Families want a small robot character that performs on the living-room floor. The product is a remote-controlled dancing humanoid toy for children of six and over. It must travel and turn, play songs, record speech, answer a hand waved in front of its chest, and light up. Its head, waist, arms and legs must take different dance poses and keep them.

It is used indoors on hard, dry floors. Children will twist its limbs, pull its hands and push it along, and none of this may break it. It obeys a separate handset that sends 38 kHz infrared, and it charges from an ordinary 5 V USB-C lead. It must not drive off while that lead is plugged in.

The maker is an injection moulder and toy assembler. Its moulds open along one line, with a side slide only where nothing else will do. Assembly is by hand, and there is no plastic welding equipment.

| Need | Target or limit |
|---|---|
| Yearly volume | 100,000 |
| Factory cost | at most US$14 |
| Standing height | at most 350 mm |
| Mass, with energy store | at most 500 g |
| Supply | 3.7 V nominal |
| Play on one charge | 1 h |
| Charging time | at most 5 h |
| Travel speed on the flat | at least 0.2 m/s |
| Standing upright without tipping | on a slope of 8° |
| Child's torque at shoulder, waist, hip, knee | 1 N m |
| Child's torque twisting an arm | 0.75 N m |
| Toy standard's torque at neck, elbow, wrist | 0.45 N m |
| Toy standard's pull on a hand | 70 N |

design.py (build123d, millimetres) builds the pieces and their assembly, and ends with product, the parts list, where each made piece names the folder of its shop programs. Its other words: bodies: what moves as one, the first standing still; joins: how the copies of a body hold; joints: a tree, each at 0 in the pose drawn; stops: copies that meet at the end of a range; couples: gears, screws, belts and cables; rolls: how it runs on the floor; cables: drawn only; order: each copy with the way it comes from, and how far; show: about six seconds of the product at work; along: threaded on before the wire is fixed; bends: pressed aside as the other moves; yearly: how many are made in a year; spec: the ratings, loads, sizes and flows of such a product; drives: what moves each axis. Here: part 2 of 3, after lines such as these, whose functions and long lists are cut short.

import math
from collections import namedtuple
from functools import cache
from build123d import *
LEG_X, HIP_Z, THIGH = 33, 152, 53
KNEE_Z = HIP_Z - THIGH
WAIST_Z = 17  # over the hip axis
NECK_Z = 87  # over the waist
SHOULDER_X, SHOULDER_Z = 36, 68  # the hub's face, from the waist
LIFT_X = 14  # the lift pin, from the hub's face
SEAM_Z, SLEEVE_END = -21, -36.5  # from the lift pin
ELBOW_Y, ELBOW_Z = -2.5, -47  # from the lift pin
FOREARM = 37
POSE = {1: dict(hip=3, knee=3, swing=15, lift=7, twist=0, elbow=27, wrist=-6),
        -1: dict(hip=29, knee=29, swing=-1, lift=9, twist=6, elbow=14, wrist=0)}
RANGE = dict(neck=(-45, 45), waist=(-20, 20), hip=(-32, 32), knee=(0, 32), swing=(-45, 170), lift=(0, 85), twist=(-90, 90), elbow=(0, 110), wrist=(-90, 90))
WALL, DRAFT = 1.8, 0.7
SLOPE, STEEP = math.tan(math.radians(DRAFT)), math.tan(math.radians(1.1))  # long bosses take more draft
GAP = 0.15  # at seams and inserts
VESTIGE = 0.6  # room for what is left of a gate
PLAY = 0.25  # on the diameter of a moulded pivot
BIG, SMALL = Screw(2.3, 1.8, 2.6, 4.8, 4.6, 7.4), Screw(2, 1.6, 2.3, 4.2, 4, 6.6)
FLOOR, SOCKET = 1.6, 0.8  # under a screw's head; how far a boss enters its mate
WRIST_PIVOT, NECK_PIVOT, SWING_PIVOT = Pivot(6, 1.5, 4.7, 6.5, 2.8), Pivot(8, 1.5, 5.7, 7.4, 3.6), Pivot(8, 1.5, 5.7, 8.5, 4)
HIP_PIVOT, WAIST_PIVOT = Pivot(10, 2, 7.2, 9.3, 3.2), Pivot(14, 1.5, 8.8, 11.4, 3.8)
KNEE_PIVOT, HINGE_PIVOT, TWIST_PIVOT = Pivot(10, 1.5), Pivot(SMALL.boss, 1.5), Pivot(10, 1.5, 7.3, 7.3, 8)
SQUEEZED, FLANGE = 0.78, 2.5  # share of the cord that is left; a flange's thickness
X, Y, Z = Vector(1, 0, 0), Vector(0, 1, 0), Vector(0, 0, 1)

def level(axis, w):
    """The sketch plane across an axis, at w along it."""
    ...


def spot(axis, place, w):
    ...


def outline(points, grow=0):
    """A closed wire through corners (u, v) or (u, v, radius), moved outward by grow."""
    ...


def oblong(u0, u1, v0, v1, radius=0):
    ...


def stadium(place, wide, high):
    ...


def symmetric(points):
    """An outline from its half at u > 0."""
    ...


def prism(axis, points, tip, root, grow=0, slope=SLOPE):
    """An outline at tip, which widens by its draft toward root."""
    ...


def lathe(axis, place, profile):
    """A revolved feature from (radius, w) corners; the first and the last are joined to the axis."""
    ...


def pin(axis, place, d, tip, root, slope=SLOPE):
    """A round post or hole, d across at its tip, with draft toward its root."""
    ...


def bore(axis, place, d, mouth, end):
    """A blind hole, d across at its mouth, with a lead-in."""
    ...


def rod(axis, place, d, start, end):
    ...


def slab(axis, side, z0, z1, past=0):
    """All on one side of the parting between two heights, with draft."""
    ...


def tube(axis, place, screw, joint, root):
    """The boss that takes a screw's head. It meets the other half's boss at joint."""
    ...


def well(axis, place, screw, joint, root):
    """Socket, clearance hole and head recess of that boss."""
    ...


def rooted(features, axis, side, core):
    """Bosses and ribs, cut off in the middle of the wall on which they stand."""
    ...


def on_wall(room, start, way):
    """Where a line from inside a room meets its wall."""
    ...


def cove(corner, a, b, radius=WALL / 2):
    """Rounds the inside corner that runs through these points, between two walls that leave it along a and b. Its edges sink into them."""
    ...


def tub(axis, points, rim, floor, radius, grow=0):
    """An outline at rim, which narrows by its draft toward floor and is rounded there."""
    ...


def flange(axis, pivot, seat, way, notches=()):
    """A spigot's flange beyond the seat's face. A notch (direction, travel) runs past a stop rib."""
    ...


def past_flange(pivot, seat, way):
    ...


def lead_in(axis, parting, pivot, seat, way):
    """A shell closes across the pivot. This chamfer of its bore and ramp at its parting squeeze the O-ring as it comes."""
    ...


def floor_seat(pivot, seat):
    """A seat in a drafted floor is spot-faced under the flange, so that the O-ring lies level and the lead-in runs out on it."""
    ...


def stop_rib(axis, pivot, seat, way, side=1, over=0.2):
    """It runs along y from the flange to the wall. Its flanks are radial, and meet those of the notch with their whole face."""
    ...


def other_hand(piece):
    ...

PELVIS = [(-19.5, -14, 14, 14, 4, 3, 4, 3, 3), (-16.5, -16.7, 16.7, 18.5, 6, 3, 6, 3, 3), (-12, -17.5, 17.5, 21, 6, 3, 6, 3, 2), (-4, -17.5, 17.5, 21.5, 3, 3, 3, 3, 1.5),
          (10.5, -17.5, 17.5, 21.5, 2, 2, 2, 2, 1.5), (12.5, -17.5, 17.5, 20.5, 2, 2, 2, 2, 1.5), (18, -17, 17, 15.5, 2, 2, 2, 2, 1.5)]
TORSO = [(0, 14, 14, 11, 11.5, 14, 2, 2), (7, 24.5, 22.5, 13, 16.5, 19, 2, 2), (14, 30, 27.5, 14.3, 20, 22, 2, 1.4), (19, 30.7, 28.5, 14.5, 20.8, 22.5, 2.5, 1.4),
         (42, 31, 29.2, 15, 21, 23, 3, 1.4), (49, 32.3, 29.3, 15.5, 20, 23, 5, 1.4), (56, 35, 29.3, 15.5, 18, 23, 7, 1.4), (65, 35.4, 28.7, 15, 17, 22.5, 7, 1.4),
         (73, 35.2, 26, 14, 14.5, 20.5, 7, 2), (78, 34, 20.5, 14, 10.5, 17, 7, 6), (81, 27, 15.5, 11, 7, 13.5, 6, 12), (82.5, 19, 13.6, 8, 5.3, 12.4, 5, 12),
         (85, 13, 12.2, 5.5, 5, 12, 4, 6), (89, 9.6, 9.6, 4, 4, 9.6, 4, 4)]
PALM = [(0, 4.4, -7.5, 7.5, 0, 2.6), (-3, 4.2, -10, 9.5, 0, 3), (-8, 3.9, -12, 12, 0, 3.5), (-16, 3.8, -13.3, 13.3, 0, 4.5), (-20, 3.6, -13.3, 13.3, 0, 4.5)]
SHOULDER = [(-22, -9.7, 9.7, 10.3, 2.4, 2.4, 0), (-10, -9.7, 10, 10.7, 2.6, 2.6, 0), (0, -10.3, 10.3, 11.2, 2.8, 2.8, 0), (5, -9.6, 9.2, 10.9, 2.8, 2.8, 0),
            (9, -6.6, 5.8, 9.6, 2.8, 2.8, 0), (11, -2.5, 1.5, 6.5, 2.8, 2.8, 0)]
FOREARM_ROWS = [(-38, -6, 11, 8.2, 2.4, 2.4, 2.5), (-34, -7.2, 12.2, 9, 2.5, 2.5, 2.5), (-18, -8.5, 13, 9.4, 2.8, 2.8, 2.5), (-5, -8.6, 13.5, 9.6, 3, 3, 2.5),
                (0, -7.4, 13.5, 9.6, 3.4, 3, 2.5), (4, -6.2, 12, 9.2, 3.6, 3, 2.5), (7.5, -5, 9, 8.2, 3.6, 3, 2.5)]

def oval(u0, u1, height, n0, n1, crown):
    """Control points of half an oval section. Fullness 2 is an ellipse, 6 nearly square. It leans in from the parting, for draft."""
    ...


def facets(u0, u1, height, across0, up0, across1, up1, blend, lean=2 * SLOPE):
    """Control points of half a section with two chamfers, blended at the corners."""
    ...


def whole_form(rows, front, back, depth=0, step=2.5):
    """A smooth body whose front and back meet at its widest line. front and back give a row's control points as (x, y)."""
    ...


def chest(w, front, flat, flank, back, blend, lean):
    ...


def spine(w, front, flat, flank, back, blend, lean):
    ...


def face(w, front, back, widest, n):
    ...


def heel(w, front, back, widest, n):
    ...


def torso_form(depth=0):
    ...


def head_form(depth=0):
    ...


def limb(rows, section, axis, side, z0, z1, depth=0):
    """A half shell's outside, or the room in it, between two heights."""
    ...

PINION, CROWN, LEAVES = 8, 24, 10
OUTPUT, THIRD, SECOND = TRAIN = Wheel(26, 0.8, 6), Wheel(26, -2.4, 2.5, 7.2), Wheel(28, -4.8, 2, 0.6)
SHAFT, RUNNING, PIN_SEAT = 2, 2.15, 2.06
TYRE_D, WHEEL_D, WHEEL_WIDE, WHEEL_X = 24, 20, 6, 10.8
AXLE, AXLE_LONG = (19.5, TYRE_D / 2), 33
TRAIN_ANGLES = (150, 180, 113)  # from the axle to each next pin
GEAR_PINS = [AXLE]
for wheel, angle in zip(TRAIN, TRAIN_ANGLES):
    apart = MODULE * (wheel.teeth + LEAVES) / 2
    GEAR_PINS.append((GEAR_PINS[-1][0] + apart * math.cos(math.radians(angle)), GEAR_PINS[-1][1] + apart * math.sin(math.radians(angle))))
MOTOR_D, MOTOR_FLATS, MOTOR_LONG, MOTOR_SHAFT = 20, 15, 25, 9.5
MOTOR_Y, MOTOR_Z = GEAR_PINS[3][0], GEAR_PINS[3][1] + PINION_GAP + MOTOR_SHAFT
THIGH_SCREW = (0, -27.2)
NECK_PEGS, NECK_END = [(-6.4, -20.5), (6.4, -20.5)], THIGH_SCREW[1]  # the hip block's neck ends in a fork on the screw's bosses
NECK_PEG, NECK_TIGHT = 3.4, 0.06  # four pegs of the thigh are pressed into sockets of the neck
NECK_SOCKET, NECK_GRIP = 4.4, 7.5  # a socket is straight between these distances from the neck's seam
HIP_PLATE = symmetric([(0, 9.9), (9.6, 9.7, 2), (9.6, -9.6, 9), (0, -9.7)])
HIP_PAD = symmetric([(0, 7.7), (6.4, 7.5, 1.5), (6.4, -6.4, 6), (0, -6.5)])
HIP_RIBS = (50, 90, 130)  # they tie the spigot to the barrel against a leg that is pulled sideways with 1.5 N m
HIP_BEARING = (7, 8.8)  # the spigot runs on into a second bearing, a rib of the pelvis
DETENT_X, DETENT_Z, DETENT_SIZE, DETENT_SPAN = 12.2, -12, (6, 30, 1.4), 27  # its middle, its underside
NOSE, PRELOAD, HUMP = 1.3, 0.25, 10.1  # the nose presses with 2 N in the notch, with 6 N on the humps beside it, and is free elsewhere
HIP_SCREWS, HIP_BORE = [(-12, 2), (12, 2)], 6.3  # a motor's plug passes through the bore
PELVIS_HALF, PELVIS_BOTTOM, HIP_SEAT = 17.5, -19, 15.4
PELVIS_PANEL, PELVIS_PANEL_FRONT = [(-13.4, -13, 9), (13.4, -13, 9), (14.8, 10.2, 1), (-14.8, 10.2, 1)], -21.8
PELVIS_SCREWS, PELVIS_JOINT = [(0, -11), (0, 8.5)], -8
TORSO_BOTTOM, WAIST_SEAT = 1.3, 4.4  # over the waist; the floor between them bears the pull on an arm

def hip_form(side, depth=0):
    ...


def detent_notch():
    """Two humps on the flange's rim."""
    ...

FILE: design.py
def hip_half(side):
    with BuildPart() as part:
        add(hip_form(side))
        for way in (1, -1):
            plate = prism(Y, HIP_PLATE, way * 19.2, way * 15.5, -0.2, 0.15) & prism(X, oblong(-18.8, 18.8, -20, 20), 0, side * 20, slope=-SLOPE)
            pad = prism(Y, HIP_PAD, way * 20.3, way * 16.8, -0.2, 0.15) & prism(X, oblong(-19.9, 19.9, -20, 20), 0, side * 20, slope=-SLOPE)
            boss = lathe(Y, (0, 0.5), [(3.8, way * 18), (3.7, way * 20.8), (3.2, way * 21.2), (0.5, way * 21.4)]) & slab(X, side, -20, 20)
            add([plate, pad, boss])
        if side > 0:
            add(lathe(X, (0, 0), [(7.7, 11.9), (8.8, 13.1)]), mode=Mode.SUBTRACT)
        else:
            shoulder, seat = PELVIS_HALF + 0.05 - LEG_X, HIP_SEAT - LEG_X
            r, end = HIP_PIVOT.d / 2, HIP_BEARING[0] - 0.2 - LEG_X
            spigot = [(r + 0.4, shoulder), (r, shoulder - 0.4), (r, seat - HIP_PIVOT.cord - 1), (r - 0.05, end + 0.4), (r - 0.45, end)]
            add(lathe(X, (0, 0), [(7.6, -12), (7.5, shoulder + 0.5), (7, shoulder), *spigot]))
            add([flange(X, HIP_PIVOT, seat, -1, [(0, RANGE["hip"]), (180, RANGE["hip"])]), detent_notch()])
        add(hip_form(side, WALL), mode=Mode.SUBTRACT)
        inside = [pin(X, place, SMALL.boss, -SOCKET, 20) if side > 0 else tube(X, place, SMALL, -SOCKET, -20) for place in HIP_SCREWS]
        inside += [pin(X, place, NECK_PEG + 2.6, side * NECK_SOCKET, side * 12) for place in NECK_PEGS]
        if side < 0:
            inside += [pin(X, (0, 0), HIP_PIVOT.d, -6.4, -13), *(Rot(angle, 0, 0) * prism(X, oblong(-13, 13, -0.65, 0.65), -6.8, -13) for angle in HIP_RIBS)]
        add(rooted(inside, X, side, hip_form(side, WALL / 2)))
        if side < 0:
            add(pin(X, (0, 0), HIP_BORE, -28, -5), mode=Mode.SUBTRACT)
        add([bore(X, place, SMALL.pilot, -SOCKET, 9.5) if side > 0 else well(X, place, SMALL, -SOCKET, -20) for place in HIP_SCREWS], mode=Mode.SUBTRACT)
        socket = [(NECK_PEG / 2, side * NECK_SOCKET), (NECK_PEG / 2, side * NECK_GRIP), (NECK_PEG / 2 + STEEP * (11 - NECK_GRIP), side * 11)]
        add([lathe(X, place, socket) for place in NECK_PEGS], mode=Mode.SUBTRACT)
        add(pin(X, THIGH_SCREW, (BIG.boss if side > 0 else BIG.tube) + 0.4, side * 3, side * 11), mode=Mode.SUBTRACT)
    return part.part


def make_hip_outer():
    return hip_half(1)


def make_hip_inner():
    return hip_half(-1)


def make_hip_detent():
    wide, long, thick = DETENT_SIZE
    with BuildPart() as part:
        Box(wide, long, thick, align=(Align.CENTER, Align.CENTER, Align.MIN))
        chamfer(part.edges().filter_by(Axis.X).group_by(Axis.Z)[-1], 0.4)
        add(prism(X, [(-NOSE, thick), (NOSE, thick), (0, thick + NOSE, 0.4)], -wide / 2, wide / 2, slope=0))
    return part.part


@cache
def pelvis_form(side, depth=0):
    return limb(PELVIS, facets, Y, side, PELVIS_BOTTOM + depth, WAIST_Z - depth, depth)


def pelvis_openings():
    r = (HIP_PIVOT.d + PLAY) / 2
    bearings = [(r, 3), (r, PELVIS_HALF - 0.5), (r + 0.6, PELVIS_HALF + 0.1), (r + 0.6, 20)]
    return [*(lathe(X, (0, 0), [(r, way * x) for r, x in bearings]) + lead_in(X, Y, HIP_PIVOT, way * HIP_SEAT, -way) for way in (1, -1)),
            rod(Z, (0, 0), WAIST_PIVOT.d - 3.6, WAIST_Z - 4, WAIST_Z + 9)]


def detent_pocket(way, side):
    """Ledge, roof and end stop for one end of a hip's leaf."""
    (_, long, thick), z = DETENT_SIZE, DETENT_Z
    shelf = lambda low, high: prism(Y, oblong(way * (HIP_BEARING[1] - 0.5), way * PELVIS_HALF, low, high), side * DETENT_SPAN / 2, side * 30, slope=SLOPE * 0.75)
    return [shelf(z - 1.3, z - 0.02), shelf(z + thick + 0.2, z + thick + 1.5), prism(Y, oblong(way * DETENT_X - 0.6, way * DETENT_X + 0.6, z - 0.6, z + thick + 0.8), side * long / 2, side * 30)]


def pelvis_coves(side):
    # The inside corners of roof, bearing ribs and stop ribs are rounded with half the wall
    room, deep, roof = pelvis_form(side, WALL), Y * side, WAIST_Z - WALL
    floor = lambda x, z: on_wall(room, (x, 0, z), deep)

    def eaves(starts, way):
        """Under the roof, along the wall that lies that way."""
        high, low = ([on_wall(room, start + Z * (roof - drop), way) for start in starts] for drop in (0.3, 1.3))
        return cove([p + (p - q) * (0.3 - SLOPE * abs(p.Y)) for p, q in zip(high, low)], -way, (low[0] - high[0]).normalized())

    coves = [eaves([X * x for x in (-13.5, 13.5)], deep)]
    for way in (1, -1):
        out, (inner, outer), half = X * way, HIP_BEARING, HIP_PIVOT.rib / 2
        coves.append(eaves([deep * y for y in (0, 5, 10, 15)], out))
        coves += [cove([floor(way * (x + flank * 0.24), z) for z in (-12.9, -9, -5, -1, 3, 7.4)], out * flank, -deep) for x, flank in ((inner, -1), (outer, 1))]
        for up in (Z, -Z):
            corner = lambda x, flank, y: out * (x + flank * SLOPE * y) + deep * y + up * (half + SLOPE * (y - HIP_PIVOT.flange))
            coves += [cove([corner(x, flank, y) for y in (HIP_PIVOT.lug + 0.3, 20.2)], out * flank, up) for x, flank in ((outer, 1), (HIP_SEAT, -1))]
            coves.append(cove([floor(way * x, up.Z * (half + 0.15)) for x in (8.5, 10.7, 12.9, 15.1)], up, -deep))
    return coves


def pelvis_half(side):
    shoulder, seat = WAIST_Z + TORSO_BOTTOM - 0.03, WAIST_Z + WAIST_SEAT
    with BuildPart() as part:
        add(pelvis_form(side))
        if side < 0:
            add(prism(Y, PELVIS_PANEL, PELVIS_PANEL_FRONT, PELVIS_PANEL_FRONT + 2, slope=0.9))
        spigot = lathe(Z, (0, 0), [(13, WAIST_Z - 1), (12.8, shoulder - 0.2), (WAIST_PIVOT.d / 2, shoulder), (WAIST_PIVOT.d / 2, seat + WAIST_PIVOT.cord)])
        add((spigot + flange(Z, WAIST_PIVOT, seat, 1, [(90, RANGE["waist"])])) & slab(Y, side, 0, 40))
        ribs = []
        for way in (1, -1):
            ribs.append(prism(Y, oblong(way * HIP_SEAT, way * (PELVIS_HALF - 1.2), -8, 8), 0, side * 30))
            ribs.append(prism(Y, oblong(*(way * x for x in HIP_BEARING), DETENT_Z - 1, 7.5), 0, side * 30))
            ribs += [stop_rib(X, HIP_PIVOT, way * HIP_SEAT, -way, side, over=3), *detent_pocket(way, side)]
        add(pelvis_form(side, WALL).cut(*ribs).cut(*pelvis_coves(side)), mode=Mode.SUBTRACT)
        bosses = [pin(Y, place, BIG.boss, PELVIS_JOINT, -30) if side < 0 else tube(Y, place, BIG, PELVIS_JOINT, 30) for place in PELVIS_SCREWS]
        add(rooted(bosses, Y, side, pelvis_form(side, WALL / 2)))
        add(pelvis_openings(), mode=Mode.SUBTRACT)
        add([bore(Y, place, BIG.pilot, PELVIS_JOINT, -19) if side < 0 else well(Y, place, BIG, PELVIS_JOINT, 30) for place in PELVIS_SCREWS], mode=Mode.SUBTRACT)
    return part.part


def make_pelvis_front():
    return pelvis_half(-1)


def make_pelvis_back():
    return pelvis_half(1)


# ---------------------------------------------------------------- torso, about the waist
COLLAR = symmetric([(15, 73, 5), (23, 86), (23, 96)])
# The flank window's upper and lower edges lean by 3 degrees toward the parting, for the mould's shut-off
FLANK = [(-19, 16.5, 5), (0, 15.5), (14, 16.3, 5), (14, 44.5, 5), (0, 45.3), (-19, 44.3, 5)]
FLANK_EDGES = {-1: FLANK[0][0], 1: FLANK[2][0]}
FLANK_TOES, TOE_X, TOE_LONG = (24.5, 37.5), (24.7, 25.9), 1.5  # each flank panel stands on four toes in slotted ribs of the two shells
TORSO_SCREWS, TORSO_JOINT = [(way * x, z) for x, z in ((22.3, 18), (22.3, 31), (22.5, 64)) for way in (1, -1)], -8
NECK_SEAT, SHELF, SHOULDER_SEAT = 70.4, 1.6, 33.2
# The neck's shelf is a trough under the collar, whose two tabs stand in it
TROUGH = symmetric([(15.8, NECK_SEAT), (25.4, 86), (23.6, 86), (15, NECK_SEAT + SHELF)])
COLLAR_TABS, TAB_HALF = [(way * 10, way * 11.2) for way in (1, -1)], 5
PORTS, PORT_D, PORT_FRONT = [(x, 65) for x in (-11, 0, 11)], 8.4, -31.3
RING_Z, RING_WIDE, RING_HIGH, RING_BAND, RING_FRONT = 39.2, 24.6, 36, 2.7, -29
RING = stadium((0, RING_Z), RING_WIDE, RING_HIGH)
RING_SEAT, BEZEL_SEAT, KEY_SEAT = -26.4, -24.5, -25.7
PANEL_FRONT, KEY_FRONT = -29.6, -29.8
ROUND_KEY, ROUND_KEY_D, MICROPHONE = (0, 31.5), 7.2, (0, 43.6)
POWER_KEY = (0, 16.5)
POWER_OUTLINE = stadium(POWER_KEY, 13.6, 5.2)
RECEIVER, RECEIVER_LENS = (4, 5, 2.6), (3, 1, 4)  # IRM-H638T: its body; its lens across, off the middle and high
RECEIVER_AT = (PORTS[1][0], PORTS[1][1] - RECEIVER_LENS[1])
# Boards, speaker and cell
BOARD = 1.2
MAIN_Y, MAIN_Z, MAIN_SIZE = -21, 41, (38, 57)  # its front face, its middle
MAIN_SCREWS = [(way * 15, z) for z in (17, 57.5) for way in (1, -1)]
PANEL_LEGS = [(way * 7.4, z) for z in (27.5, 50.9) for way in (1, -1)]
SWITCH_HIGH, KEY_TRAVEL, KEY_PLAY = 4.3, 0.3, 0.35  # the play keeps a key off its switch at any tolerance
SPEAKER_Z, SPEAKER_D, SPEAKER_Y, SPEAKER_HIGH = 45.4, 28, 20.2, 4.6
TRAY_Y, TRAY_SCREWS = SPEAKER_Y - SPEAKER_HIGH, [(way * 19.3, SPEAKER_Z) for way in (1, -1)]
CELL = (30.5, 12.2, 37)  # 123035 with its protection circuit
CELL_LEADS = (7, 6)  # where they leave its lower end
USB_Z, USB_Y, USB_SIZE = 17.5, 15.6, (27, 14)
USB_SCREWS, USB_MOUTH = [(way * 10.4, USB_Z) for way in (1, -1)], (8.9, 3.2, 6.8)  # USB Type-C receptacle


@cache
def torso_shell(side, depth=0):
    return limb(TORSO, chest if side < 0 else spine, Y, side, TORSO_BOTTOM + depth * (WAIST_SEAT - TORSO_BOTTOM) / WALL, NECK_Z - 1, depth)


def torso_openings():
    """Flank windows, and the seats of waist and shoulders."""
    return [*(prism(X, FLANK, way * 27, way * 40, slope=0) for way in (1, -1)),
            rod(Z, (0, 0), WAIST_PIVOT.d + PLAY, -1, WAIST_SEAT + 1) + floor_seat(WAIST_PIVOT, WAIST_SEAT),
            *(Pos(0, 0, SHOULDER_Z) * (rod(X, (0, 0), SWING_PIVOT.d + PLAY, way * 31, way * 40) + lead_in(X, Y, SWING_PIVOT, way * SHOULDER_SEAT, -way)) for way in (1, -1))]


def flank_rib(way, side, z):
    """A rib at the window's upright edge, with a slot that leads a toe of the flank panel in."""
    (inner, outer), edge = TOE_X, FLANK_EDGES[side]
    slot = [(inner - 0.9, -2.7), (inner - 0.09, -1.4), (inner - 0.04, TOE_LONG + VESTIGE), (outer + 0.04, TOE_LONG + VESTIGE), (outer + 0.06, 0.6), (outer + 0.6, 0.1), (33, 0.1), (33, -2.7)]
    rib = prism(Y, oblong(way * 20, way * 32, z - 0.7, z + 0.7), edge - side * 2.5, side * 35)
    return rib - prism(Z, [(way * x, edge + side * y) for x, y in slot], z - 2, z + 2, slope=0)


def torso_half(side):
    with BuildPart() as part:
        add(torso_shell(side))
        add([lathe(X, (0, SHOULDER_Z), [(11.6, way * 31), (11.3, way * (SHOULDER_X - 0.35)), (4, way * (SHOULDER_X - 0.05))]) & slab(Y, side, 0, 99) for way in (1, -1)])
        add(torso_shell(side, WALL), mode=Mode.SUBTRACT)
        add([prism(Y, COLLAR, -side, side * 35), *torso_openings()[:2]], mode=Mode.SUBTRACT)
        inside = [pin(Y, place, BIG.boss, TORSO_JOINT, -35) if side < 0 else tube(Y, place, BIG, TORSO_JOINT, 30) for place in TORSO_SCREWS]
        inside.append(prism(Y, TROUGH, 0, side * 35).cut(*(prism(Y, oblong(x0, x1, NECK_SEAT - 1, NECK_SEAT + 3), side * (TAB_HALF + GAP), -side, 0.1) for x0, x1 in COLLAR_TABS)))
        inside += [prism(Y, oblong(way * SHOULDER_SEAT, way * (SHOULDER_SEAT + 1.4), SHOULDER_Z - 6.5, SHOULDER_Z + 6.5), 0, side * 30) for way in (1, -1)]
        inside += [flank_rib(way, side, z) for way in (1, -1) for z in FLANK_TOES]
        if side < 0:
            inside += [pin(Y, place, SMALL.boss + 0.4, MAIN_Y, -35) for place in MAIN_SCREWS]
            inside.append(prism(Y, RING, RING_SEAT, -35, 1.6))
            inside += [prism(Y, oblong(x - 0.6, x + 0.6, 62, 68), BEZEL_SEAT, -35) for x in (-5.5, 5.5)]
            inside += [prism(Y, oblong(way * 7.4, way * 9, 15, 18), KEY_SEAT, -35) for way in (1, -1)]
        else:
            inside.append(pin(Y, (0, SPEAKER_Z), SPEAKER_D + 2.7, SPEAKER_Y - 2.5, 30).cut(pin(Y, (0, SPEAKER_Z), SPEAKER_D + 0.2, SPEAKER_Y, 10), pin(Y, (0, SPEAKER_Z), SPEAKER_D - 2, 31, 11)))
            inside += [pin(Y, place, SMALL.boss + 0.4, y, 30) for places, y in ((TRAY_SCREWS, TRAY_Y), (USB_SCREWS, USB_Y)) for place in places]
            inside += [stop_rib(Z, WAIST_PIVOT, WAIST_SEAT, 1), stop_rib(Z, NECK_PIVOT, NECK_SEAT, -1)]
            inside += [Pos(0, 0, SHOULDER_Z) * stop_rib(X, SWING_PIVOT, way * SHOULDER_SEAT, -way) for way in (1, -1)]
        add(rooted(inside, Y, side, torso_shell(side, WALL / 2)))
        add([*torso_openings()[2:], rod(Z, (0, 0), NECK_PIVOT.d + PLAY, NECK_SEAT - 1, NECK_SEAT + 3) + lead_in(Z, Y, NECK_PIVOT, NECK_SEAT, -1)], mode=Mode.SUBTRACT)
        if side < 0:
            holes = [bore(Y, place, BIG.pilot, TORSO_JOINT, -19) for place in TORSO_SCREWS] + [bore(Y, place, SMALL.pilot, MAIN_Y, -26.5) for place in MAIN_SCREWS]
            holes += [prism(Y, RING, -22, -35, GAP, 0), prism(Y, POWER_OUTLINE, -22, -35, 0.2, 0), *(rod(Y, place, PORT_D + 0.25, -22, -35) for place in PORTS)]
            add(prism(Y, RING, -27.8, -30, -0.1, 0.8), mode=Mode.SUBTRACT)
        else:
            holes = [well(Y, place, BIG, TORSO_JOINT, 30) for place in TORSO_SCREWS]
            holes += [bore(Y, place, SMALL.pilot, y, y + 5.3) for places, y in ((TRAY_SCREWS, TRAY_Y), (USB_SCREWS, USB_Y)) for place in places]
            holes.append(prism(Y, stadium((0, USB_Z), *USB_MOUTH[:2]), 18, 30, 0.25, 0))
            with BuildSketch(level(Y, 18)):  # speaker holes
                with Locations((0, SPEAKER_Z)):
                    Circle(1)
                    for ring in (1, 2):
                        with PolarLocations(4.5 * ring, 6 * ring):
                            Circle(1)
            extrude(amount=8, dir=Y, mode=Mode.SUBTRACT)
        add(holes, mode=Mode.SUBTRACT)
    return part.part


def make_torso_front():
    return torso_half(-1)


def make_torso_back():
    return torso_half(1)


COLLAR_HOLE = 2 * NECK_PIVOT.lug + 0.4  # the neck's flange passes through


def make_collar():
    with BuildPart() as part:
        add(torso_form(-0.2))
        add(prism(Y, COLLAR, -40, 40, -0.05, 0) & rod(Z, (0, 0), 90, 60, NECK_Z - GAP), mode=Mode.INTERSECT)
        add([torso_form(1.5) & rod(Z, (0, 0), 90, 60, NECK_Z - 1.6), rod(Z, (0, 0), COLLAR_HOLE, 80, 95)], mode=Mode.SUBTRACT)
        add([prism(Z, oblong(*tab, -TAB_HALF, TAB_HALF), NECK_SEAT, NECK_Z - 0.8) & torso_form(0.7) for tab in COLLAR_TABS])
    return part.part


def flank_toe(side, z):
    """It steps in from the panel's edge, and reaches on behind the shell."""
    (inner, outer), edge = TOE_X, FLANK_EDGES[side]
    toe = [(inner, -1.5), (inner, TOE_LONG - 0.3), (inner + 0.3, TOE_LONG), (outer - 0.3, TOE_LONG), (outer, TOE_LONG - 0.3), (outer, -0.04), (29.6, -0.09), (29.6, -1.7)]
    return prism(Z, [(x, edge + side * y) for x, y in toe], z - 3, z + 3, slope=0) & prism(X, oblong(-30, 30, z - 1.7, z + 1.7), inner, 31)


@cache
def make_left_flank():
    with BuildPart() as part:
        add(torso_form(-0.4))
        add(prism(X, FLANK, 20, 40, -GAP, 0), mode=Mode.INTERSECT)
        add(torso_form(1.5), mode=Mode.SUBTRACT)
        add([flank_toe(side, z) for side in FLANK_EDGES for z in FLANK_TOES])
        add([prism(X, oblong(FLANK_EDGES[-1] + 1, FLANK_EDGES[1] - 1, z - 0.55, z + 0.55), 27, 29.8) for z in FLANK_TOES])
    return part.part


def make_right_flank():
    return other_hand(make_left_flank())

def make_port_bezel():
    z = PORTS[0][1]
    with BuildPart() as part:
        add(prism(Y, oblong(PORTS[0][0], PORTS[-1][0], z - 3, z + 3), BEZEL_SEAT + 0.05, BEZEL_SEAT + 1.4, slope=0))
        r = PORT_D / 2
        mouth = [(r - 0.6, PORT_FRONT), (r - 0.1, PORT_FRONT + 0.6), (r, BEZEL_SEAT + 1.4)]
        add([lathe(Y, place, mouth + [(r - 0.03, MAIN_Y)] * (place != PORTS[1])) for place in PORTS])
        # The emitters' tubes reach the board; the middle one ends in a hood over the receiver
        (x, z), (wide, long, high) = RECEIVER_AT, RECEIVER
        body = oblong(x - wide / 2, x + wide / 2, z - long / 2, z + long / 2, 0.2)
        add(prism(Y, body, MAIN_Y - high - 1.6, BEZEL_SEAT + 1.4, 1.5))
        add(prism(Y, body, MAIN_Y - high - 0.4, MAIN_Y, 0.3), mode=Mode.SUBTRACT)
        add([lathe(Y, place, [(3.2, PORT_FRONT - 0.1), (2.85, PORT_FRONT + 0.4), (3, MAIN_Y + 0.5)]) for place in PORTS], mode=Mode.SUBTRACT)
    return part.part


def make_chest_ring():
    with BuildPart() as part:
        add(prism(Y, RING, RING_FRONT, RING_SEAT + 0.05, -0.03))
        fillet(part.faces().sort_by(Axis.Y)[0].edges(), 0.6)
        add(prism(Y, RING, RING_SEAT + 0.05, RING_SEAT + 1.3, 1.1))
        add(prism(Y, RING, RING_FRONT - 1, RING_SEAT + 2, -RING_BAND), mode=Mode.SUBTRACT)
    return part.part


def make_chest_panel():
    back = RING_SEAT + 1.35
    with BuildPart() as part:
        add(prism(Y, RING, PANEL_FRONT, back, -RING_BAND - 0.12))
        fillet(part.faces().sort_by(Axis.Y)[0].edges(), 0.6)
        add(prism(Y, RING, back, back + 1.2, 0.9 - RING_BAND))
        add([pin(Y, place, 1.8, MAIN_Y, back + 0.6) for place in PANEL_LEGS])
        add(prism(Y, RING, PANEL_FRONT + 1.5, MAIN_Y + 1, -RING_BAND - 1.5), mode=Mode.SUBTRACT)
        with BuildSketch(level(Y, PANEL_FRONT)):
            with Locations(ROUND_KEY):
                Circle(ROUND_KEY_D / 2 + 0.15)
            with Locations(MICROPHONE):
                Circle(1.3)
        extrude(amount=2, dir=Y, mode=Mode.SUBTRACT)
        with BuildSketch(level(Y, PANEL_FRONT)):
            with Locations((0, 38.4)), PolarLocations(1.8, 3, 90):
                RegularPolygon(1.15, 6)
        extrude(amount=0.3, dir=Y, mode=Mode.SUBTRACT)
    return part.part


def make_round_key():
    """About its axis, with y as in the torso."""
    seat, r = PANEL_FRONT + 1.5 + KEY_PLAY, ROUND_KEY_D / 2
    with BuildPart() as part:
        with BuildSketch():
            with BuildLine():
                Polyline((r - 0.03, PANEL_FRONT - 0.3), (r, seat), (r + 0.9, seat), (r + 0.9, seat + 1), (r - 1.1, seat + 1), (r - 1.2, PANEL_FRONT + 0.4),
                         (1.1, PANEL_FRONT + 0.1), (1, MAIN_Y - SWITCH_HIGH), (0, MAIN_Y - SWITCH_HIGH), (0, PANEL_FRONT - 1.7))
                TangentArc((0, PANEL_FRONT - 1.7), (r - 0.03, PANEL_FRONT - 0.3), tangent=X)
            make_face()
        revolve(axis=Axis.Y)
    return part.part


def make_power_key():
    z, seat = POWER_KEY[1], KEY_SEAT + KEY_PLAY
    with BuildPart() as part:
        add(prism(Y, POWER_OUTLINE, KEY_FRONT, seat, -0.05))
        fillet(part.faces().sort_by(Axis.Y)[0].edges(), 0.7)
        add([prism(Y, oblong(way * 5, way * 9, z - 1.5, z + 1.5), seat, seat + 1, slope=0) for way in (1, -1)])
        add(prism(Y, POWER_OUTLINE, KEY_FRONT + 1.5, KEY_SEAT + 2, -1.25), mode=Mode.SUBTRACT)
        add(prism(Y, oblong(-0.8, 0.8, z - 2, z + 2), MAIN_Y - SWITCH_HIGH, KEY_FRONT + 1))
        with BuildSketch(level(Y, KEY_FRONT)):
            with Locations((0, z + 0.9)):
                Circle(2.7)
                Circle(2.1, mode=Mode.SUBTRACT)
                Rectangle(6, 6, align=(Align.CENTER, Align.MAX), mode=Mode.INTERSECT)
            with Locations((0, z + 0.6)):
                Rectangle(0.6, 2.2)
        extrude(amount=0.25, dir=Y, mode=Mode.SUBTRACT)
    return part.part


def make_cell_tray():
    """Carries the cell, and clamps the speaker behind it."""
    half = CELL[2] / 2 + 0.3  # the cell's square ends clear the floor's rounding
    pocket = oblong(-CELL[0] / 2, CELL[0] / 2, SPEAKER_Z - half, SPEAKER_Z + half, 0.6)
    with BuildPart() as part:
        add(prism(Y, pocket, TRAY_Y, TRAY_Y - 9, 1.7, -SLOPE))
        add(prism(Y, stadium((0, SPEAKER_Z), 2 * TRAY_SCREWS[0][0] + 5.6, 5.6), TRAY_Y, TRAY_Y - 1.3, slope=0))
        notch = prism(Y, oblong(CELL_LEADS[0] - 3, CELL_LEADS[0] + 3, 0, SPEAKER_Z), CELL_LEADS[1] + 1.6, TRAY_Y - 10)
        add([tub(Y, pocket, TRAY_Y - 10, TRAY_Y - 1.3, 0.7, 0.4), notch, *(rod(Y, place, SMALL.clear, 10, 20) for place in TRAY_SCREWS)], mode=Mode.SUBTRACT)
    return part.part


# ---------------------------------------------------------------- head, about the neck's seam
FACE = symmetric([(0, 47.6, 30), (20.2, 41.2, 8), (17.1, 19, 40), (9.4, 6.2, 9)])
FACE_BAND, FACE_LAND, FACE_STEP = 2, -20.5, 0.5  # the outline rests on a step of the head, which blunts its rim
BROW = symmetric([(0, 47.9, 20), (16.7, 43, 0.8), (16, 46.2, 3), (8, 49.6, 10), (0, 50.7, 20)])  # a pocket in the forehead
EYE = symmetric([(0, 34.6, 40), (14.6, 33.8, 0.4), (14.6, 32.6, 0.4), (0, 32.1, 40)])
SCOOP = [(40, 41.4), (-2.5, 40.8, 7), (-8.8, 10.8, 4), (3, 9, 10), (17, 4.8), (40, 3.8)]
HEAD_PARTING = [(-40, -30), (0, -30), (0, 2.5), (-11.3, 10.5), (-11.3, 60), (-40, 60)]
FACE_FLOOR, GUIDE_WEB = (-15.5, -14), (-19.4, -18.2)
HEAD_SCREWS, VISOR_PILOT = [(0, 17), (0, 28)], 0.85 * BIG.d  # polycarbonate takes a wider pilot
GROMMET, GROMMET_Z = (6, 2, 4), -13  # outside, inside, length
FACE_BOARD_INSET, FACE_LEADS, FACE_SLOT = FACE_STEP + GAP, (0, 22.5), (7, 3.6)  # the leads' plug passes the slot
# Lamps at even steps right under the outline, each in a notch of the guide's foot, and two under the eye bar
LAMP_COUNT, LAMP_INSET, GUIDE_FOOT, EYE_LAMPS = 12, 1.85, 2.8, [(way * 6, 33.3) for way in (1, -1)]


def face_lamps(inset=LAMP_INSET):
    """The place of each lamp of the outline, with the way that the outline runs there, in degrees."""
    path = outline(FACE, -inset)
    top = path.param_at_point(path.closest_points(Vertex(0, 90, 0))[0])
    shares = [(top + (k + 0.5) / LAMP_COUNT) % 1 for k in range(LAMP_COUNT)]
    return [(tuple(path @ t)[:2], math.degrees(math.atan2((path % t).Y, (path % t).X))) for t in shares]


def scoop(depth=0):
    return prism(X, SCOOP, 0, 30, depth, 0).fuse(prism(X, SCOOP, 0, -30, depth, 0))


def neck_bore():
    """The way of the face's leads, with a groove for their grommet."""
    r, top = GROMMET[0] / 2, GROMMET_Z + GROMMET[2]
    return lathe(Z, (0, 0), [(2.4, -25), (2.4, GROMMET_Z - 0.1), (r, GROMMET_Z), (r, top), (2.4, top + 0.1), (2.4, -8), (4.6, -5.8), (5.3, -3.5), (5.3, 4.5)])


@cache
def head_shell():
    seat, r = NECK_SEAT - NECK_Z, NECK_PIVOT.d / 2
    with BuildPart() as part:
        add(head_form())
        # The neck's shoulder stands on the shelf, over the O-ring; the collar steadies its top
        neck = [(r, seat - NECK_PIVOT.cord), (r, seat + SHELF + 0.06), (6.2, seat + SHELF + 0.12), (6.2, -13.6), (5.3, -12.6), (5.3, -8.6), (COLLAR_HOLE / 2 - 0.15, -4)]
        add(lathe(Z, (0, 0), [*neck, (COLLAR_HOLE / 2 - 0.15, 0.03), (9, 0.08), (8.6, 1.3), (8.9, 3.3)]))
        add(flange(Z, NECK_PIVOT, seat, -1, [(90, RANGE["neck"])]))
        add(scoop(), mode=Mode.SUBTRACT)
        room = head_form(1.6).cut(scoop(1.6), prism(Y, oblong(-40, 40, -9, 70), FACE_FLOOR[1], -50, slope=0))
        add([room, neck_bore()], mode=Mode.SUBTRACT)
    return part.part


def make_head_front():
    with BuildPart() as part:
        add(head_shell())
        add(prism(X, HEAD_PARTING, -40, 40, slope=0), mode=Mode.INTERSECT)
        add([prism(Y, FACE, FACE_FLOOR[0], -40, -FACE_STEP), prism(Y, FACE, FACE_LAND, -40), prism(Y, BROW, -17.8, -11)], mode=Mode.SUBTRACT)
        add([rod(Y, place, BIG.clear, -17, -13) for place in HEAD_SCREWS] + [prism(Y, stadium(FACE_LEADS, *FACE_SLOT), -17, -13, slope=0)], mode=Mode.SUBTRACT)
    return part.part


def make_head_back():
    with BuildPart() as part:
        add(head_shell())
        add(prism(X, HEAD_PARTING, -40, 40, slope=0), mode=Mode.SUBTRACT)
        add([pin(Y, place, BIG.tube, FACE_FLOOR[1], 0) - scoop(0.8) for place in HEAD_SCREWS])
        add([well(Y, place, BIG, FACE_FLOOR[1], -3) for place in HEAD_SCREWS], mode=Mode.SUBTRACT)
    return part.part


def make_light_guide():
    """The face's outline and the eye bar, on one web. The outline's foot stands on the lamp board."""
    foot = FACE_FLOOR[0] - BOARD
    with BuildPart() as part:
        add([prism(Y, FACE, foot, -40, -FACE_STEP - 0.1), prism(Y, FACE, FACE_LAND - 0.1, -40, -0.1, -SLOPE)])
        add(prism(Y, FACE, GUIDE_WEB[0], -41, -FACE_BAND - 0.1) - prism(Y, EYE, -42, GUIDE_WEB[0] + 1, -0.15), mode=Mode.SUBTRACT)
        add(prism(Y, FACE, GUIDE_WEB[1], -14, -GUIDE_FOOT), mode=Mode.SUBTRACT)
        add([level(Y, 0) * Pos(*place) * Rot(0, 0, turn) * prism(Z, oblong(-1.8, 1.8, -2.5, 2.5), 1.1 - foot, -1 - foot) for place, turn in face_lamps()], mode=Mode.SUBTRACT)
        add(head_form(-0.15), mode=Mode.INTERSECT)
        add([rod(Y, place, BIG.boss + 0.4, -21, -17) for place in HEAD_SCREWS], mode=Mode.SUBTRACT)
    return part.part


def make_visor():
    tip = FACE_FLOOR[0] - BOARD
    with BuildPart() as part:
        add(head_form(0.1))
        add(prism(Y, FACE, GUIDE_WEB[0] - 0.1, -40, -FACE_BAND - 0.2, -SLOPE), mode=Mode.INTERSECT)
        add([head_form(1.6), prism(Y, EYE, -35, -20, 0.1)], mode=Mode.SUBTRACT)
        # Two bosses hold the guide by their shoulders, and the lamp board by their ends
        add([lathe(Y, place, [(BIG.boss / 2, tip), (BIG.boss / 2, GUIDE_WEB[0] - 0.05), (2.9, GUIDE_WEB[0] - 0.05), (3.05, -32)]) & head_form(0.9) for place in HEAD_SCREWS])
        add([bore(Y, place, VISOR_PILOT, tip, -25.8) for place in HEAD_SCREWS], mode=Mode.SUBTRACT)
    return part.part


# ---------------------------------------------------------------- arm
TONGUE_D, TONGUE_HALF, EYE_HALF = 18.4, 4.3, 3
RING_FACE = EYE_HALF + SQUEEZED * HINGE_PIVOT.cord  # the elbow has an O-ring on one side of its eye, the shoulder on both
HINGE_JOINT = RING_FACE + SOCKET
HUB_NECK, LUG = 5, 1.8  # half the height of the tongue's neck; half the width of a stop lug
SLOT_END = -2.3  # of the shoulder's slot, on the outer side
SHOULDER_FLOOR = 3  # carries the whole arm's bending
TWIST_SEAT, WRIST_SEAT = SEAM_Z + SHOULDER_FLOOR, WALL - FOREARM
# The elbow link runs up through the sleeve and is the twist's spigot, in one piece. A crown on its flange meets a rib at each end
TWIST_FLANGE, TWIST_CROWN, TWIST_BORE, TWIST_SHOULDER = 2, 3.4, 5.4, 7
TWIST_TOP = TWIST_SEAT + SQUEEZED * TWIST_PIVOT.cord + TWIST_FLANGE
SLEEVE_R = 10
SLEEVE_SCREW, LINK_TAB = (0, -28.5), 1.2  # the screw through the link's web, and half the web's thickness
SLEEVE_JOINT = -LINK_TAB - 0.1 - SOCKET
LINK_WIDE = 8
LINK_SECTION = [(0, -LINK_WIDE / 2), (EYE_HALF, 0.1 - LINK_WIDE / 2, 2.4), (EYE_HALF, LINK_WIDE / 2 - 0.1, 2.4), (0, LINK_WIDE / 2)]
FOREARM_TOP, FOREARM_SCREW = 6.5, (-ELBOW_Y, -25.5)  # the wrist's screw leaves a second well in the inner side
FOREARM_FLAT = [(-12, -6), (-7.4, -3.6), (-7.1, 12), (-12, 12)]  # cut from the front of its upper end
PAD = [(-4.5, -19.5, 5), (9.5, -19.5, 5), (9.5, 3.5, 4), (-4.5, 3.5, 4)]
TANG, TANG_LONG = oblong(-1.8, 1.8, -4.5, 4.5, 1.2), 12  # glued into the palm
KNUCKLES, FINGER_PITCH, FINGER_D = -19, 6.5, 7
FINGERS = [(12, 8.5, 8), (12, 9.5, 7.6), (12, 9, 8.3), (12, 8, 9)]  # lengths of the three links, from the forefinger on
FINGER_CURL = (10, 57, 75)
THUMB = [(0, -8, -5.5), (0, -18, -10.5), (-1.5, -20.5, -18.5), (-3.3, -20, -27.5)]


def hinge_boss(axis, side, shoulder, root):
    """The journal that a tongue turns on, with its shoulder."""
    return lathe(axis, (0, 0), [(SMALL.boss / 2 - 0.04, -side * HINGE_JOINT), (SMALL.boss / 2 + 0.03, side * shoulder), (3.2, side * shoulder), (3.3, root)])


def hub_half(side):
    stop = math.radians(RANGE["lift"][1])
    corner = lambda x: (LIFT_X + x * math.cos(stop) - SLOT_END * math.sin(stop), x * math.sin(stop) + SLOT_END * math.cos(stop))
    neck = [(1.5, -HUB_NECK), (LIFT_X, -HUB_NECK), corner(5), corner(10), (LIFT_X - 6.5, 10, 6), (LIFT_X - 10.2, HUB_NECK), (1.5, HUB_NECK)]
    with BuildPart() as part:
        add([pin(Y, (LIFT_X, 0), TONGUE_D, side * TONGUE_HALF, 0), prism(Y, neck, 0, side * TONGUE_HALF, slope=-SLOPE)])
        add(pin(Y, (LIFT_X, 0), TONGUE_D - 3.4, side * 0.9, side * 6) + prism(Y, [(2.9, -3.2), (LIFT_X, -3.2), (LIFT_X, 7.8), (LIFT_X - 5.5, 7.8), (LIFT_X - 9, 3.2), (2.9, 3.2)], side * 0.9, side * 6), mode=Mode.SUBTRACT)
        add(pin(Y, (LIFT_X, 0), 7, side * EYE_HALF, 0))
        add(pin(Y, (LIFT_X, 0), SMALL.boss + PLAY, 0, side * 6), mode=Mode.SUBTRACT)
    return part.part


@cache
def make_left_hub():
    seat = SHOULDER_SEAT - SHOULDER_X
    with BuildPart() as part:
        add(lathe(X, (0, 0), [(SWING_PIVOT.d / 2, seat - SWING_PIVOT.cord), (SWING_PIVOT.d / 2, 0), (10.5, 0.15), (10.5, 1.6), (9.4, 2.5), (3, 2.7)]))
        add(flange(X, SWING_PIVOT, seat, -1, [(0, RANGE["swing"])]))
        add([hub_half(1), hub_half(-1)])
        add(pin(X, (0, 0), 4.6, 1, -8), mode=Mode.SUBTRACT)
    return part.part


def make_right_hub():
    return other_hand(make_left_hub())


@cache
def shoulder_form(side, depth=0):
    return limb(SHOULDER[:-1] if depth else SHOULDER, oval, Y, side, SEAM_Z + depth * SHOULDER_FLOOR / WALL, 12, depth)


def shoulder_openings(side):
    slot = [(-14, -HUB_NECK - 0.05), (-3, -HUB_NECK - 0.05), (3, SLOT_END), (14, SLOT_END), (14, 14), (-14, 14)]
    return [prism(Y, slot, side * (TONGUE_HALF + 0.2), -side), pin(Y, (0, 0), TONGUE_D + 0.4, side * (TONGUE_HALF + 0.2), -side),
            rod(Z, (0, 0), TWIST_PIVOT.d + PLAY, SEAM_Z - 1, TWIST_SEAT + 1) + floor_seat(TWIST_PIVOT, TWIST_SEAT)]


@cache
def shoulder_half(side):
    half = TWIST_PIVOT.rib / 2
    stop = prism(Y, oblong(-half, half, TWIST_TOP + 0.3, TWIST_TOP + TWIST_CROWN + 0.2), TWIST_BORE / 2 + 0.3, 15)
    x, z = peg = (6.9, -9.1)  # keeps the halves in line
    with BuildPart() as part:
        add(shoulder_form(side))
        add([shoulder_form(side, WALL), *shoulder_openings(side)], mode=Mode.SUBTRACT)
        boss = hinge_boss(Y, side, RING_FACE, -15) if side < 0 else tube(Y, (0, 0), SMALL, HINGE_JOINT, 15)
        seat = prism(Y, [(x - 1.8, z - 1.8, 1.7), (x + 4, z - 1.8), (x + 4, z + 1.8), (x - 1.8, z + 1.8, 1.7)], 0, side * 15)
        add(rooted([boss, seat, *[stop] * (side > 0)], Y, side, shoulder_form(side, WALL / 2)))
        if side < 0:
            add(pin(Y, peg, 1.75, 2.5, -1))
        add([bore(Y, (0, 0), SMALL.pilot, HINGE_JOINT, -9)] if side < 0 else [well(Y, (0, 0), SMALL, HINGE_JOINT, 15), bore(Y, peg, 2, 0, 4)], mode=Mode.SUBTRACT)
    return part.part


def make_left_shoulder_front():
    return shoulder_half(-1)


def make_left_shoulder_back():
    return shoulder_half(1)


def make_right_shoulder_front():
    return other_hand(shoulder_half(-1))


def make_right_shoulder_back():
    return other_hand(shoulder_half(1))


def sleeve_form(depth=0):
    r, top, end = SLEEVE_R - depth, SEAM_Z - 0.05 - depth, SLEEVE_END + depth
    return lathe(Z, (0, 0), [(3, end), (r - 2.8 + depth / 2, end + 0.15), (r, end + 2.4 - depth / 2), (r, top - 0.6), (r - 0.4, top - 0.2), (3, top)])


def sleeve_openings():
    return [prism(Z, symmetric(LINK_SECTION), SLEEVE_END - 1, SLEEVE_END + 3, 0.08, 0), rod(Z, (0, 0), 2 * TWIST_SHOULDER + GAP, SEAM_Z - 3, SEAM_Z + 1)]


def sleeve_half(side):
    with BuildPart() as part:
        add(sleeve_form())
        add(slab(X, side, -60, 0), mode=Mode.INTERSECT)
        if side > 0:
            add(lathe(X, SLEEVE_SCREW, [(4.2, 8), (4.1, 10.5), (3.4, 11)]))
        add([sleeve_form(WALL), *sleeve_openings()], mode=Mode.SUBTRACT)
        post = [(SMALL.boss / 2 - 0.04, SLEEVE_JOINT), (SMALL.boss / 2 + 0.02, LINK_TAB + 0.1), (2.8, LINK_TAB + 0.1), (2.9, 12)]
        boss = lathe(X, SLEEVE_SCREW, post) if side > 0 else tube(X, SLEEVE_SCREW, SMALL, SLEEVE_JOINT, -12)
        add(boss & sleeve_form(WALL / 2))
        add(bore(X, SLEEVE_SCREW, SMALL.pilot, SLEEVE_JOINT, 8.5) if side > 0 else well(X, SLEEVE_SCREW, SMALL, SLEEVE_JOINT, -12), mode=Mode.SUBTRACT)
    return part.part


def make_sleeve_outer():
    return sleeve_half(1)


def make_sleeve_inner():
    return sleeve_half(-1)


def make_elbow_link():
    elbow, z = (ELBOW_Y, ELBOW_Z), SLEEVE_SCREW[1]
    r, rim, under, crown = TWIST_PIVOT.d / 2, TWIST_PIVOT.flange, TWIST_TOP - TWIST_FLANGE, TWIST_TOP + TWIST_CROWN
    spigot = [(3, SEAM_Z - 2.2), (TWIST_SHOULDER, SEAM_Z - 2.1), (TWIST_SHOULDER, SEAM_Z - 0.45), (TWIST_SHOULDER - 0.4, SEAM_Z - 0.06), (r, SEAM_Z - 0.03), (r, under - 0.03),
              (rim, under + 0.03), (rim, crown - 0.1), (2, crown)]
    flat = TWIST_PIVOT.rib / 2 + 0.03
    with BuildPart() as part:
        add(lathe(Z, (0, 0), spigot) & prism(X, oblong(-9, 9, SEAM_Z - 9, 0), 0, 9, slope=0))
        add(prism(X, oblong(-flat, 9, TWIST_TOP, 0), 0, 9), mode=Mode.SUBTRACT)
        add(prism(Z, LINK_SECTION, ELBOW_Z - 1, SLEEVE_END + 2.8, slope=0))
        add([pin(X, elbow, 7.4, EYE_HALF, 0), prism(X, [(-5.8, z - 5.7, 3), (5.8, z - 5.7, 3), (5.8, SEAM_Z - 1.5), (-5.8, SEAM_Z - 1.5)], 3.3, 0)])
        add([pin(X, elbow, SMALL.boss + PLAY, 0, 5), pin(X, SLEEVE_SCREW, SMALL.boss + 0.15, 0, 5)], mode=Mode.SUBTRACT)
        add([prism(X, oblong(-1.1, 1.1, ELBOW_Z + 4, SLEEVE_END + 1.4, 1), 0.8, 5), prism(X, oblong(-3.6, 3.6, z - 3.6, z + 3.6, 2), LINK_TAB, 5)], mode=Mode.SUBTRACT)
        mirror(about=Plane.YZ)
        add(pin(Z, (0, 0), TWIST_BORE - 0.2, SEAM_Z - 0.5, crown + 1), mode=Mode.SUBTRACT)
    return part.part


@cache
def forearm_form(side, depth=0):
    flat = prism(X, FOREARM_FLAT, -4 * side, 12 * side, 0.8 * depth - 4 * SLOPE)
    return limb(FOREARM_ROWS, oval, X, side, depth - FOREARM, FOREARM_TOP - depth, depth) - flat


def forearm_openings(side):
    """The link's slot, whose ends are the elbow's stops, and the wrist's seat."""
    # The slot runs further down the front, so that the elbow folds fully
    rear, front, fold = LINK_WIDE / 2 - ELBOW_Y, LINK_WIDE / 2 + ELBOW_Y, math.radians(RANGE["elbow"][1])
    folded = lambda z: (-front * math.cos(fold) - z * math.sin(fold), -front * math.sin(fold) + z * math.cos(fold))
    return [prism(X, [(rear, 0), (rear, 12), (-14, 12), folded(14), folded(3)], side * (EYE_HALF + 0.25), -side),
            Pos(0, -ELBOW_Y) * (rod(Z, (0, 0), WRIST_PIVOT.d + PLAY, -FOREARM - 1, WRIST_SEAT + 1) + lead_in(Z, X, WRIST_PIVOT, WRIST_SEAT, 1))]


@cache
def forearm_half(side):
    stop = prism(X, oblong(LUG + 0.05 - ELBOW_Y, LUG + WRIST_PIVOT.rib - ELBOW_Y, WRIST_SEAT - 0.5, past_flange(WRIST_PIVOT, WRIST_SEAT, 1) + 0.2), side * (WRIST_PIVOT.flange + 0.1), side * 15)
    with BuildPart() as part:
        add(forearm_form(side))
        if side > 0:
            add([prism(X, PAD, 10, 7, -0.2, 0.15), prism(X, PAD, 11.2, 9.5, -1.6, 0.5)])
        add([forearm_form(side, WALL), *forearm_openings(side)], mode=Mode.SUBTRACT)
        if side > 0:
            inside = [hinge_boss(X, side, EYE_HALF, 15), pin(X, FOREARM_SCREW, SMALL.boss, -SOCKET, 15)]
            holes = [bore(X, (0, 0), SMALL.pilot, -HINGE_JOINT, 9), bore(X, FOREARM_SCREW, SMALL.pilot, -SOCKET, 7.4)]
        else:
            inside = [tube(X, (0, 0), SMALL, -HINGE_JOINT, -15), tube(X, FOREARM_SCREW, SMALL, -SOCKET, -15)]
            holes = [well(X, (0, 0), SMALL, -HINGE_JOINT, -15), well(X, FOREARM_SCREW, SMALL, -SOCKET, -15)]
        add(rooted([*inside, stop], X, side, forearm_form(side, WALL / 2)))
        add(holes, mode=Mode.SUBTRACT)
    return part.part


def make_left_forearm_outer():
    return forearm_half(1)


def make_left_forearm_inner():
    return forearm_half(-1)


def make_right_forearm_outer():
    return other_hand(forearm_half(1))


def make_right_forearm_inner():
    return other_hand(forearm_half(-1))


def make_wrist_pin():
    """The hard spigot of the soft hand."""
    lug = WRIST_SEAT + FOREARM + SQUEEZED * WRIST_PIVOT.cord
    with BuildPart() as part:
        add([rod(Z, (0, 0), WRIST_PIVOT.d - 0.05, -0.03, lug + 0.5), flange(Z, WRIST_PIVOT, WRIST_SEAT + FOREARM, 1), prism(Z, TANG, -TANG_LONG, -0.03, slope=STEEP)])
        add(prism(X, oblong(-WRIST_PIVOT.lug, -2, lug + 0.2, lug + FLANGE - 0.2), -LUG, LUG, slope=0))
        add(pin(Z, (0, 0), 2.6, 1.2, lug + 3), mode=Mode.SUBTRACT)
    return part.part


def finger_joints(k):
    """Knuckle, two joints and tip of a finger."""
    joints = [Vector(0, (k - 1.5) * FINGER_PITCH, KNUCKLES)]
    for long, curl in zip(FINGERS[k], FINGER_CURL):
        joints.append(joints[-1] + (-Z).rotate(Axis.Y, curl) * long)
    return joints


def phalanx(start, end, d0, d1):
    """One link of a finger: a cone with ball ends."""
    long, r0, r1 = (end - start).length, d0 / 2, d1 / 2
    with BuildPart() as part:
        with BuildSketch(Plane.XZ):
            with BuildLine():
                TangentArc((0, -r0), (r0, 0), tangent=X)
                Line((r0, 0), (r1, long))
                TangentArc((0, long + r1), (r1, long), tangent=X)
                Line((0, long + r1), (0, -r0))
            make_face()
        revolve(axis=Axis.Z)
    return Plane(start, x_dir=(end - start).cross(Vector(0.2, 1, 0.1)), z_dir=end - start) * part.part


@cache
def make_left_hand():
    with BuildPart() as part:
        add(whole_form(PALM[::-1], face, heel) & lathe(Z, (0, 0), [(1, KNUCKLES - 0.9), (20, KNUCKLES - 0.2), (20, -0.6), (1, -0.2)]))
        add(lathe(Z, (0, 0), [(3.9, -3.2), (6.6, -1.3), (6.8, -0.3), (WRIST_PIVOT.d / 2 + 0.2, -0.03)]))
        add(prism(Z, TANG, -TANG_LONG - VESTIGE, 1, 0.08, STEEP), mode=Mode.SUBTRACT)
        digits = [(finger_joints(k), FINGER_D - 0.06 * k) for k in range(len(FINGERS))] + [([Vector(p) for p in THUMB], FINGER_D + 0.6)]
        for joints, d in digits:
            for k, (start, end) in enumerate(zip(joints, joints[1:])):
                way = (end - start).normalized()
                add(phalanx(start + way * 1.1, end - way * (1.1 if k < 2 else 1.8), d - 0.35 * k, d - 0.2 - 0.45 * k))
    return part.part


def make_right_hand():
    return other_hand(make_left_hand())


# ---------------------------------------------------------------- boards
# Each is drawn from its underside, with x and y as seen from its top.
MAIN_HOLES = [(x, z - MAIN_Z) for x, z in MAIN_SCREWS]
# Each lead has a plug of its own size, so that none goes into another's socket
Plug = namedtuple("Plug", "place series pins pitch amps size mated")
MAIN_PLUGS = {"cell": Plug((13.4, 24), "JST XH", 2, 2.5, 3, (7.4, 5.75, 7), 9.8), "charger": Plug((4.4, 23.6), "JST PH", 3, 2, 2, (7.9, 4.5, 6), 8),
              "left motor": Plug((-7.6, 21.8), "JST ZH", 2, 1.5, 1, (4.5, 3.5, 4.5), 5.6), "speaker": Plug((14, 51.5), "JST ZH", 3, 1.5, 1, (6, 3.5, 4.5), 5.6),
              "right motor": Plug((-14, 22.4), "Molex PicoBlade", 2, 1.25, 1, (4.25, 3.2, 4.2), 5.7), "face": Plug((-14, 51.5), "Molex PicoBlade", 3, 1.25, 1, (5.5, 3.2, 4.2), 5.7)}
USB_HOLES, USB_LEADS = [(x, 0) for x, _ in USB_SCREWS], (-2, 4.6)
LEAD_PITCH = 4  # of leads that are soldered in


def circuit_board(points, holes, d, inset=0):
    with BuildPart() as part:
        extrude(Face(outline(points, -inset)), BOARD, dir=Z)
        with Locations(*holes):
            Hole(d / 2)
    return part.part


def centred(size):
    return oblong(-size[0] / 2, size[0] / 2, -size[1] / 2, size[1] / 2, 1.5)


def make_main_board():
    return circuit_board(centred(MAIN_SIZE), MAIN_HOLES, 2.2)


def make_charger_board():
    return circuit_board(centred(USB_SIZE), USB_HOLES, 2.2)


def make_face_board():
    return circuit_board(FACE, HEAD_SCREWS, 2.7, FACE_BOARD_INSET)


# ---------------------------------------------------------------- bought parts
def tapping_screw(screw, long):
    head, high = 1.9 * screw.d, 0.83 * screw.d
    with BuildPart() as part:
        add(lathe(Z, (0, 0), [(0.1 * screw.d, -long), (screw.d / 2, 0.8 * screw.d - long), (screw.d / 2, 0), (head / 2, 0), (head / 2, 0.58 * high), (head / 3, high)]))
        with BuildSketch(Plane.XY.offset(high)):
            Rectangle(screw.d, screw.d / 4)
            Rectangle(screw.d / 4, screw.d)
        extrude(amount=-high / 2, mode=Mode.SUBTRACT)
    return part.part


def o_ring(d, cord):
    with BuildPart() as part:
        Torus((d + cord) / 2, cord / 2)
    return part.part


def dowel(long):
    with BuildPart() as part:
        Cylinder(SHAFT / 2, long, align=(Align.CENTER, Align.CENTER, Align.MIN))
        chamfer(part.edges().filter_by(GeomType.CIRCLE), 0.2)
    return part.part


def make_lens():
    """The 5 mm case of an infrared emitter."""
    with BuildPart() as part:
        add(lathe(Z, (0, 0), [(2.85, 0), (2.85, 1), (2.5, 1), (2.5, 8.6)]))
        fillet(part.edges().sort_by(Axis.Z)[-1], 2.3)
    return part.part


def make_receiver():
    """It lies on the board and looks along its normal."""
    across, off, high = RECEIVER_LENS
    with BuildPart() as part:
        Box(*RECEIVER, align=(Align.CENTER, Align.CENTER, Align.MIN))
        with Locations((0, off, high - across / 2)):
            Sphere(across / 2 - 0.02)
    return part.part


def make_switch():
    with BuildPart() as part:
        Box(6, 6, 3.5, align=(Align.CENTER, Align.CENTER, Align.MIN))
        add(rod(Z, (0, 0), 3.6, 2 - KEY_TRAVEL, 4), mode=Mode.SUBTRACT)
    return part.part


def make_plunger():
    with BuildPart() as part:
        add(rod(Z, (0, 0), 3.5, 2, SWITCH_HIGH))
    return part.part


def make_microphone():
    with BuildPart() as part:
        add(rod(Z, (0, 0), 6, 0, 5))
        fillet(part.edges().sort_by(Axis.Z)[-1], 0.4)
    return part.part


def make_plug(job):
    """A socket with its keyed plug in it."""
    (wide, deep, high), mated = MAIN_PLUGS[job].size, MAIN_PLUGS[job].mated
    with BuildPart() as part:
        Box(wide, deep, high, align=(Align.CENTER, Align.CENTER, Align.MIN))
        with Locations((0, 0, high)):
            Box(wide - 0.5, deep - 1.2, mated - high, align=(Align.CENTER, Align.CENTER, Align.MIN))
            with Locations((0, deep / 2 - 0.5, 0)):
                Box(1.4, 0.8, mated - high, align=(Align.CENTER, Align.CENTER, Align.MIN))
    return part.part


def make_grommet():
    """Slit down one side, so that it is laid round the leads."""
    outside, inside, long = GROMMET
    with BuildPart() as part:
        add(rod(Z, (0, 0), outside, 0, long) - rod(Z, (0, 0), inside, -1, long + 1))
        Box(0.1, outside, 3 * long, align=(Align.CENTER, Align.MIN, Align.CENTER), mode=Mode.SUBTRACT)
    return part.part


def make_speaker():
    with BuildPart() as part:
        add(lathe(Z, (0, 0), [(7.5, 0), (7.5, 1.6), (SPEAKER_D / 2 - 1.5, 2.6), (SPEAKER_D / 2, 2.6), (SPEAKER_D / 2, SPEAKER_HIGH), (SPEAKER_D / 2 - 1.3, SPEAKER_HIGH), (4, 3.4)]))
    return part.part


def make_cell():
    with BuildPart() as part:
        Box(*CELL)
        fillet(part.edges().filter_by(Axis.Z), 1.2)
    return part.part


def make_usb_socket():
    wide, thick, high = USB_MOUTH
    with BuildPart() as part:
        with BuildSketch():
            SlotOverall(wide, thick)
        extrude(amount=high)
        with BuildSketch(Plane.XY.offset(high)):
            SlotOverall(8.34, 2.56)
            Rectangle(6.7, 0.7, mode=Mode.SUBTRACT)
        extrude(amount=-6.2, mode=Mode.SUBTRACT)
    return part.part


# ---------------------------------------------------------------- places
SIDES = {1: "left", -1: "right"}
PELVIS_AT = Pos(0, 0, KNEE_Z + THIGH * math.cos(math.radians(POSE[1]["hip"])))
AT = {"pelvis": PELVIS_AT, "torso": PELVIS_AT * Pos(0, 0, WAIST_Z), "head": PELVIS_AT * Pos(0, 0, WAIST_Z + NECK_Z)}
for s, name in SIDES.items():
    angle = POSE[s]
    AT[f"{name} thigh"] = PELVIS_AT * Pos(s * LEG_X, 0, 0) * Rot(-angle["hip"], 0, 0)
    AT[f"{name} shin"] = AT[f"{name} thigh"] * Pos(0, 0, -THIGH) * Rot(angle["knee"], 0, 0) * Pos(0, 0, -KNEE_Z)
    AT[f"{name} hub"] = AT["torso"] * Pos(s * SHOULDER_X, 0, SHOULDER_Z) * Rot(-angle["swing"], 0, 0)
    AT[f"{name} shoulder"] = AT[f"{name} hub"] * Pos(s * LIFT_X, 0, 0) * Rot(0, -s * angle["lift"], 0)
    AT[f"{name} sleeve"] = AT[f"{name} shoulder"] * Rot(0, 0, s * angle["twist"])
    AT[f"{name} forearm"] = AT[f"{name} sleeve"] * Pos(0, ELBOW_Y, ELBOW_Z) * Rot(-angle["elbow"], 0, 0)
    AT[f"{name} hand"] = AT[f"{name} forearm"] * Pos(0, -ELBOW_Y, -FOREARM) * Rot(0, 0, s * angle["wrist"])


def facing(axis, place, w, way=1):
    """Where a piece stands whose own z points along way * axis."""
    return Location(Plane(spot(axis, place, w), x_dir=level(axis, w).x_dir, z_dir=axis * way))


def both(link, place=Location(), turned=False):
    """The left and the right place of a piece that both sides share."""
    return [AT[f"{name} {link}"] * Rot(0, 0, 180 * (turned and s < 0)) * place for s, name in SIDES.items()]


# Each gear is turned so that its teeth meet the gaps of the one before
PHASES = [0]

for wheel, angle in zip(TRAIN, TRAIN_ANGLES):
    PHASES.append(angle + 180 - (180 - (angle - PHASES[-1]) * wheel.teeth) / LEAVES)
GEARS_AT = [facing(X, place, x) * Rot(0, 0, phase) for place, x, phase in zip(GEAR_PINS, (*(wheel.x for wheel in TRAIN), 0), PHASES)]
MOTOR_AT = Pos(0, MOTOR_Y, MOTOR_Z)
PINION_AT = MOTOR_AT * Pos(0, 0, -MOTOR_SHAFT) * Rot(0, 0, 180 / PINION - CROWN / PINION * (PHASES[3] - 90))
WHEELS_AT = [facing(X, AXLE, way * WHEEL_X, way) for way in (1, -1)]
GEAR_PIN_LONG, ROLLER_PIN_LONG = 18, 24
MAIN_AT = AT["torso"] * facing(Y, (0, MAIN_Z), MAIN_Y + BOARD, -1)
CHARGER_AT = AT["torso"] * facing(Y, (0, USB_Z), USB_Y - BOARD) * Rot(0, 0, 180)
on_main = lambda place: AT["torso"] * facing(Y, place, MAIN_Y, -1)
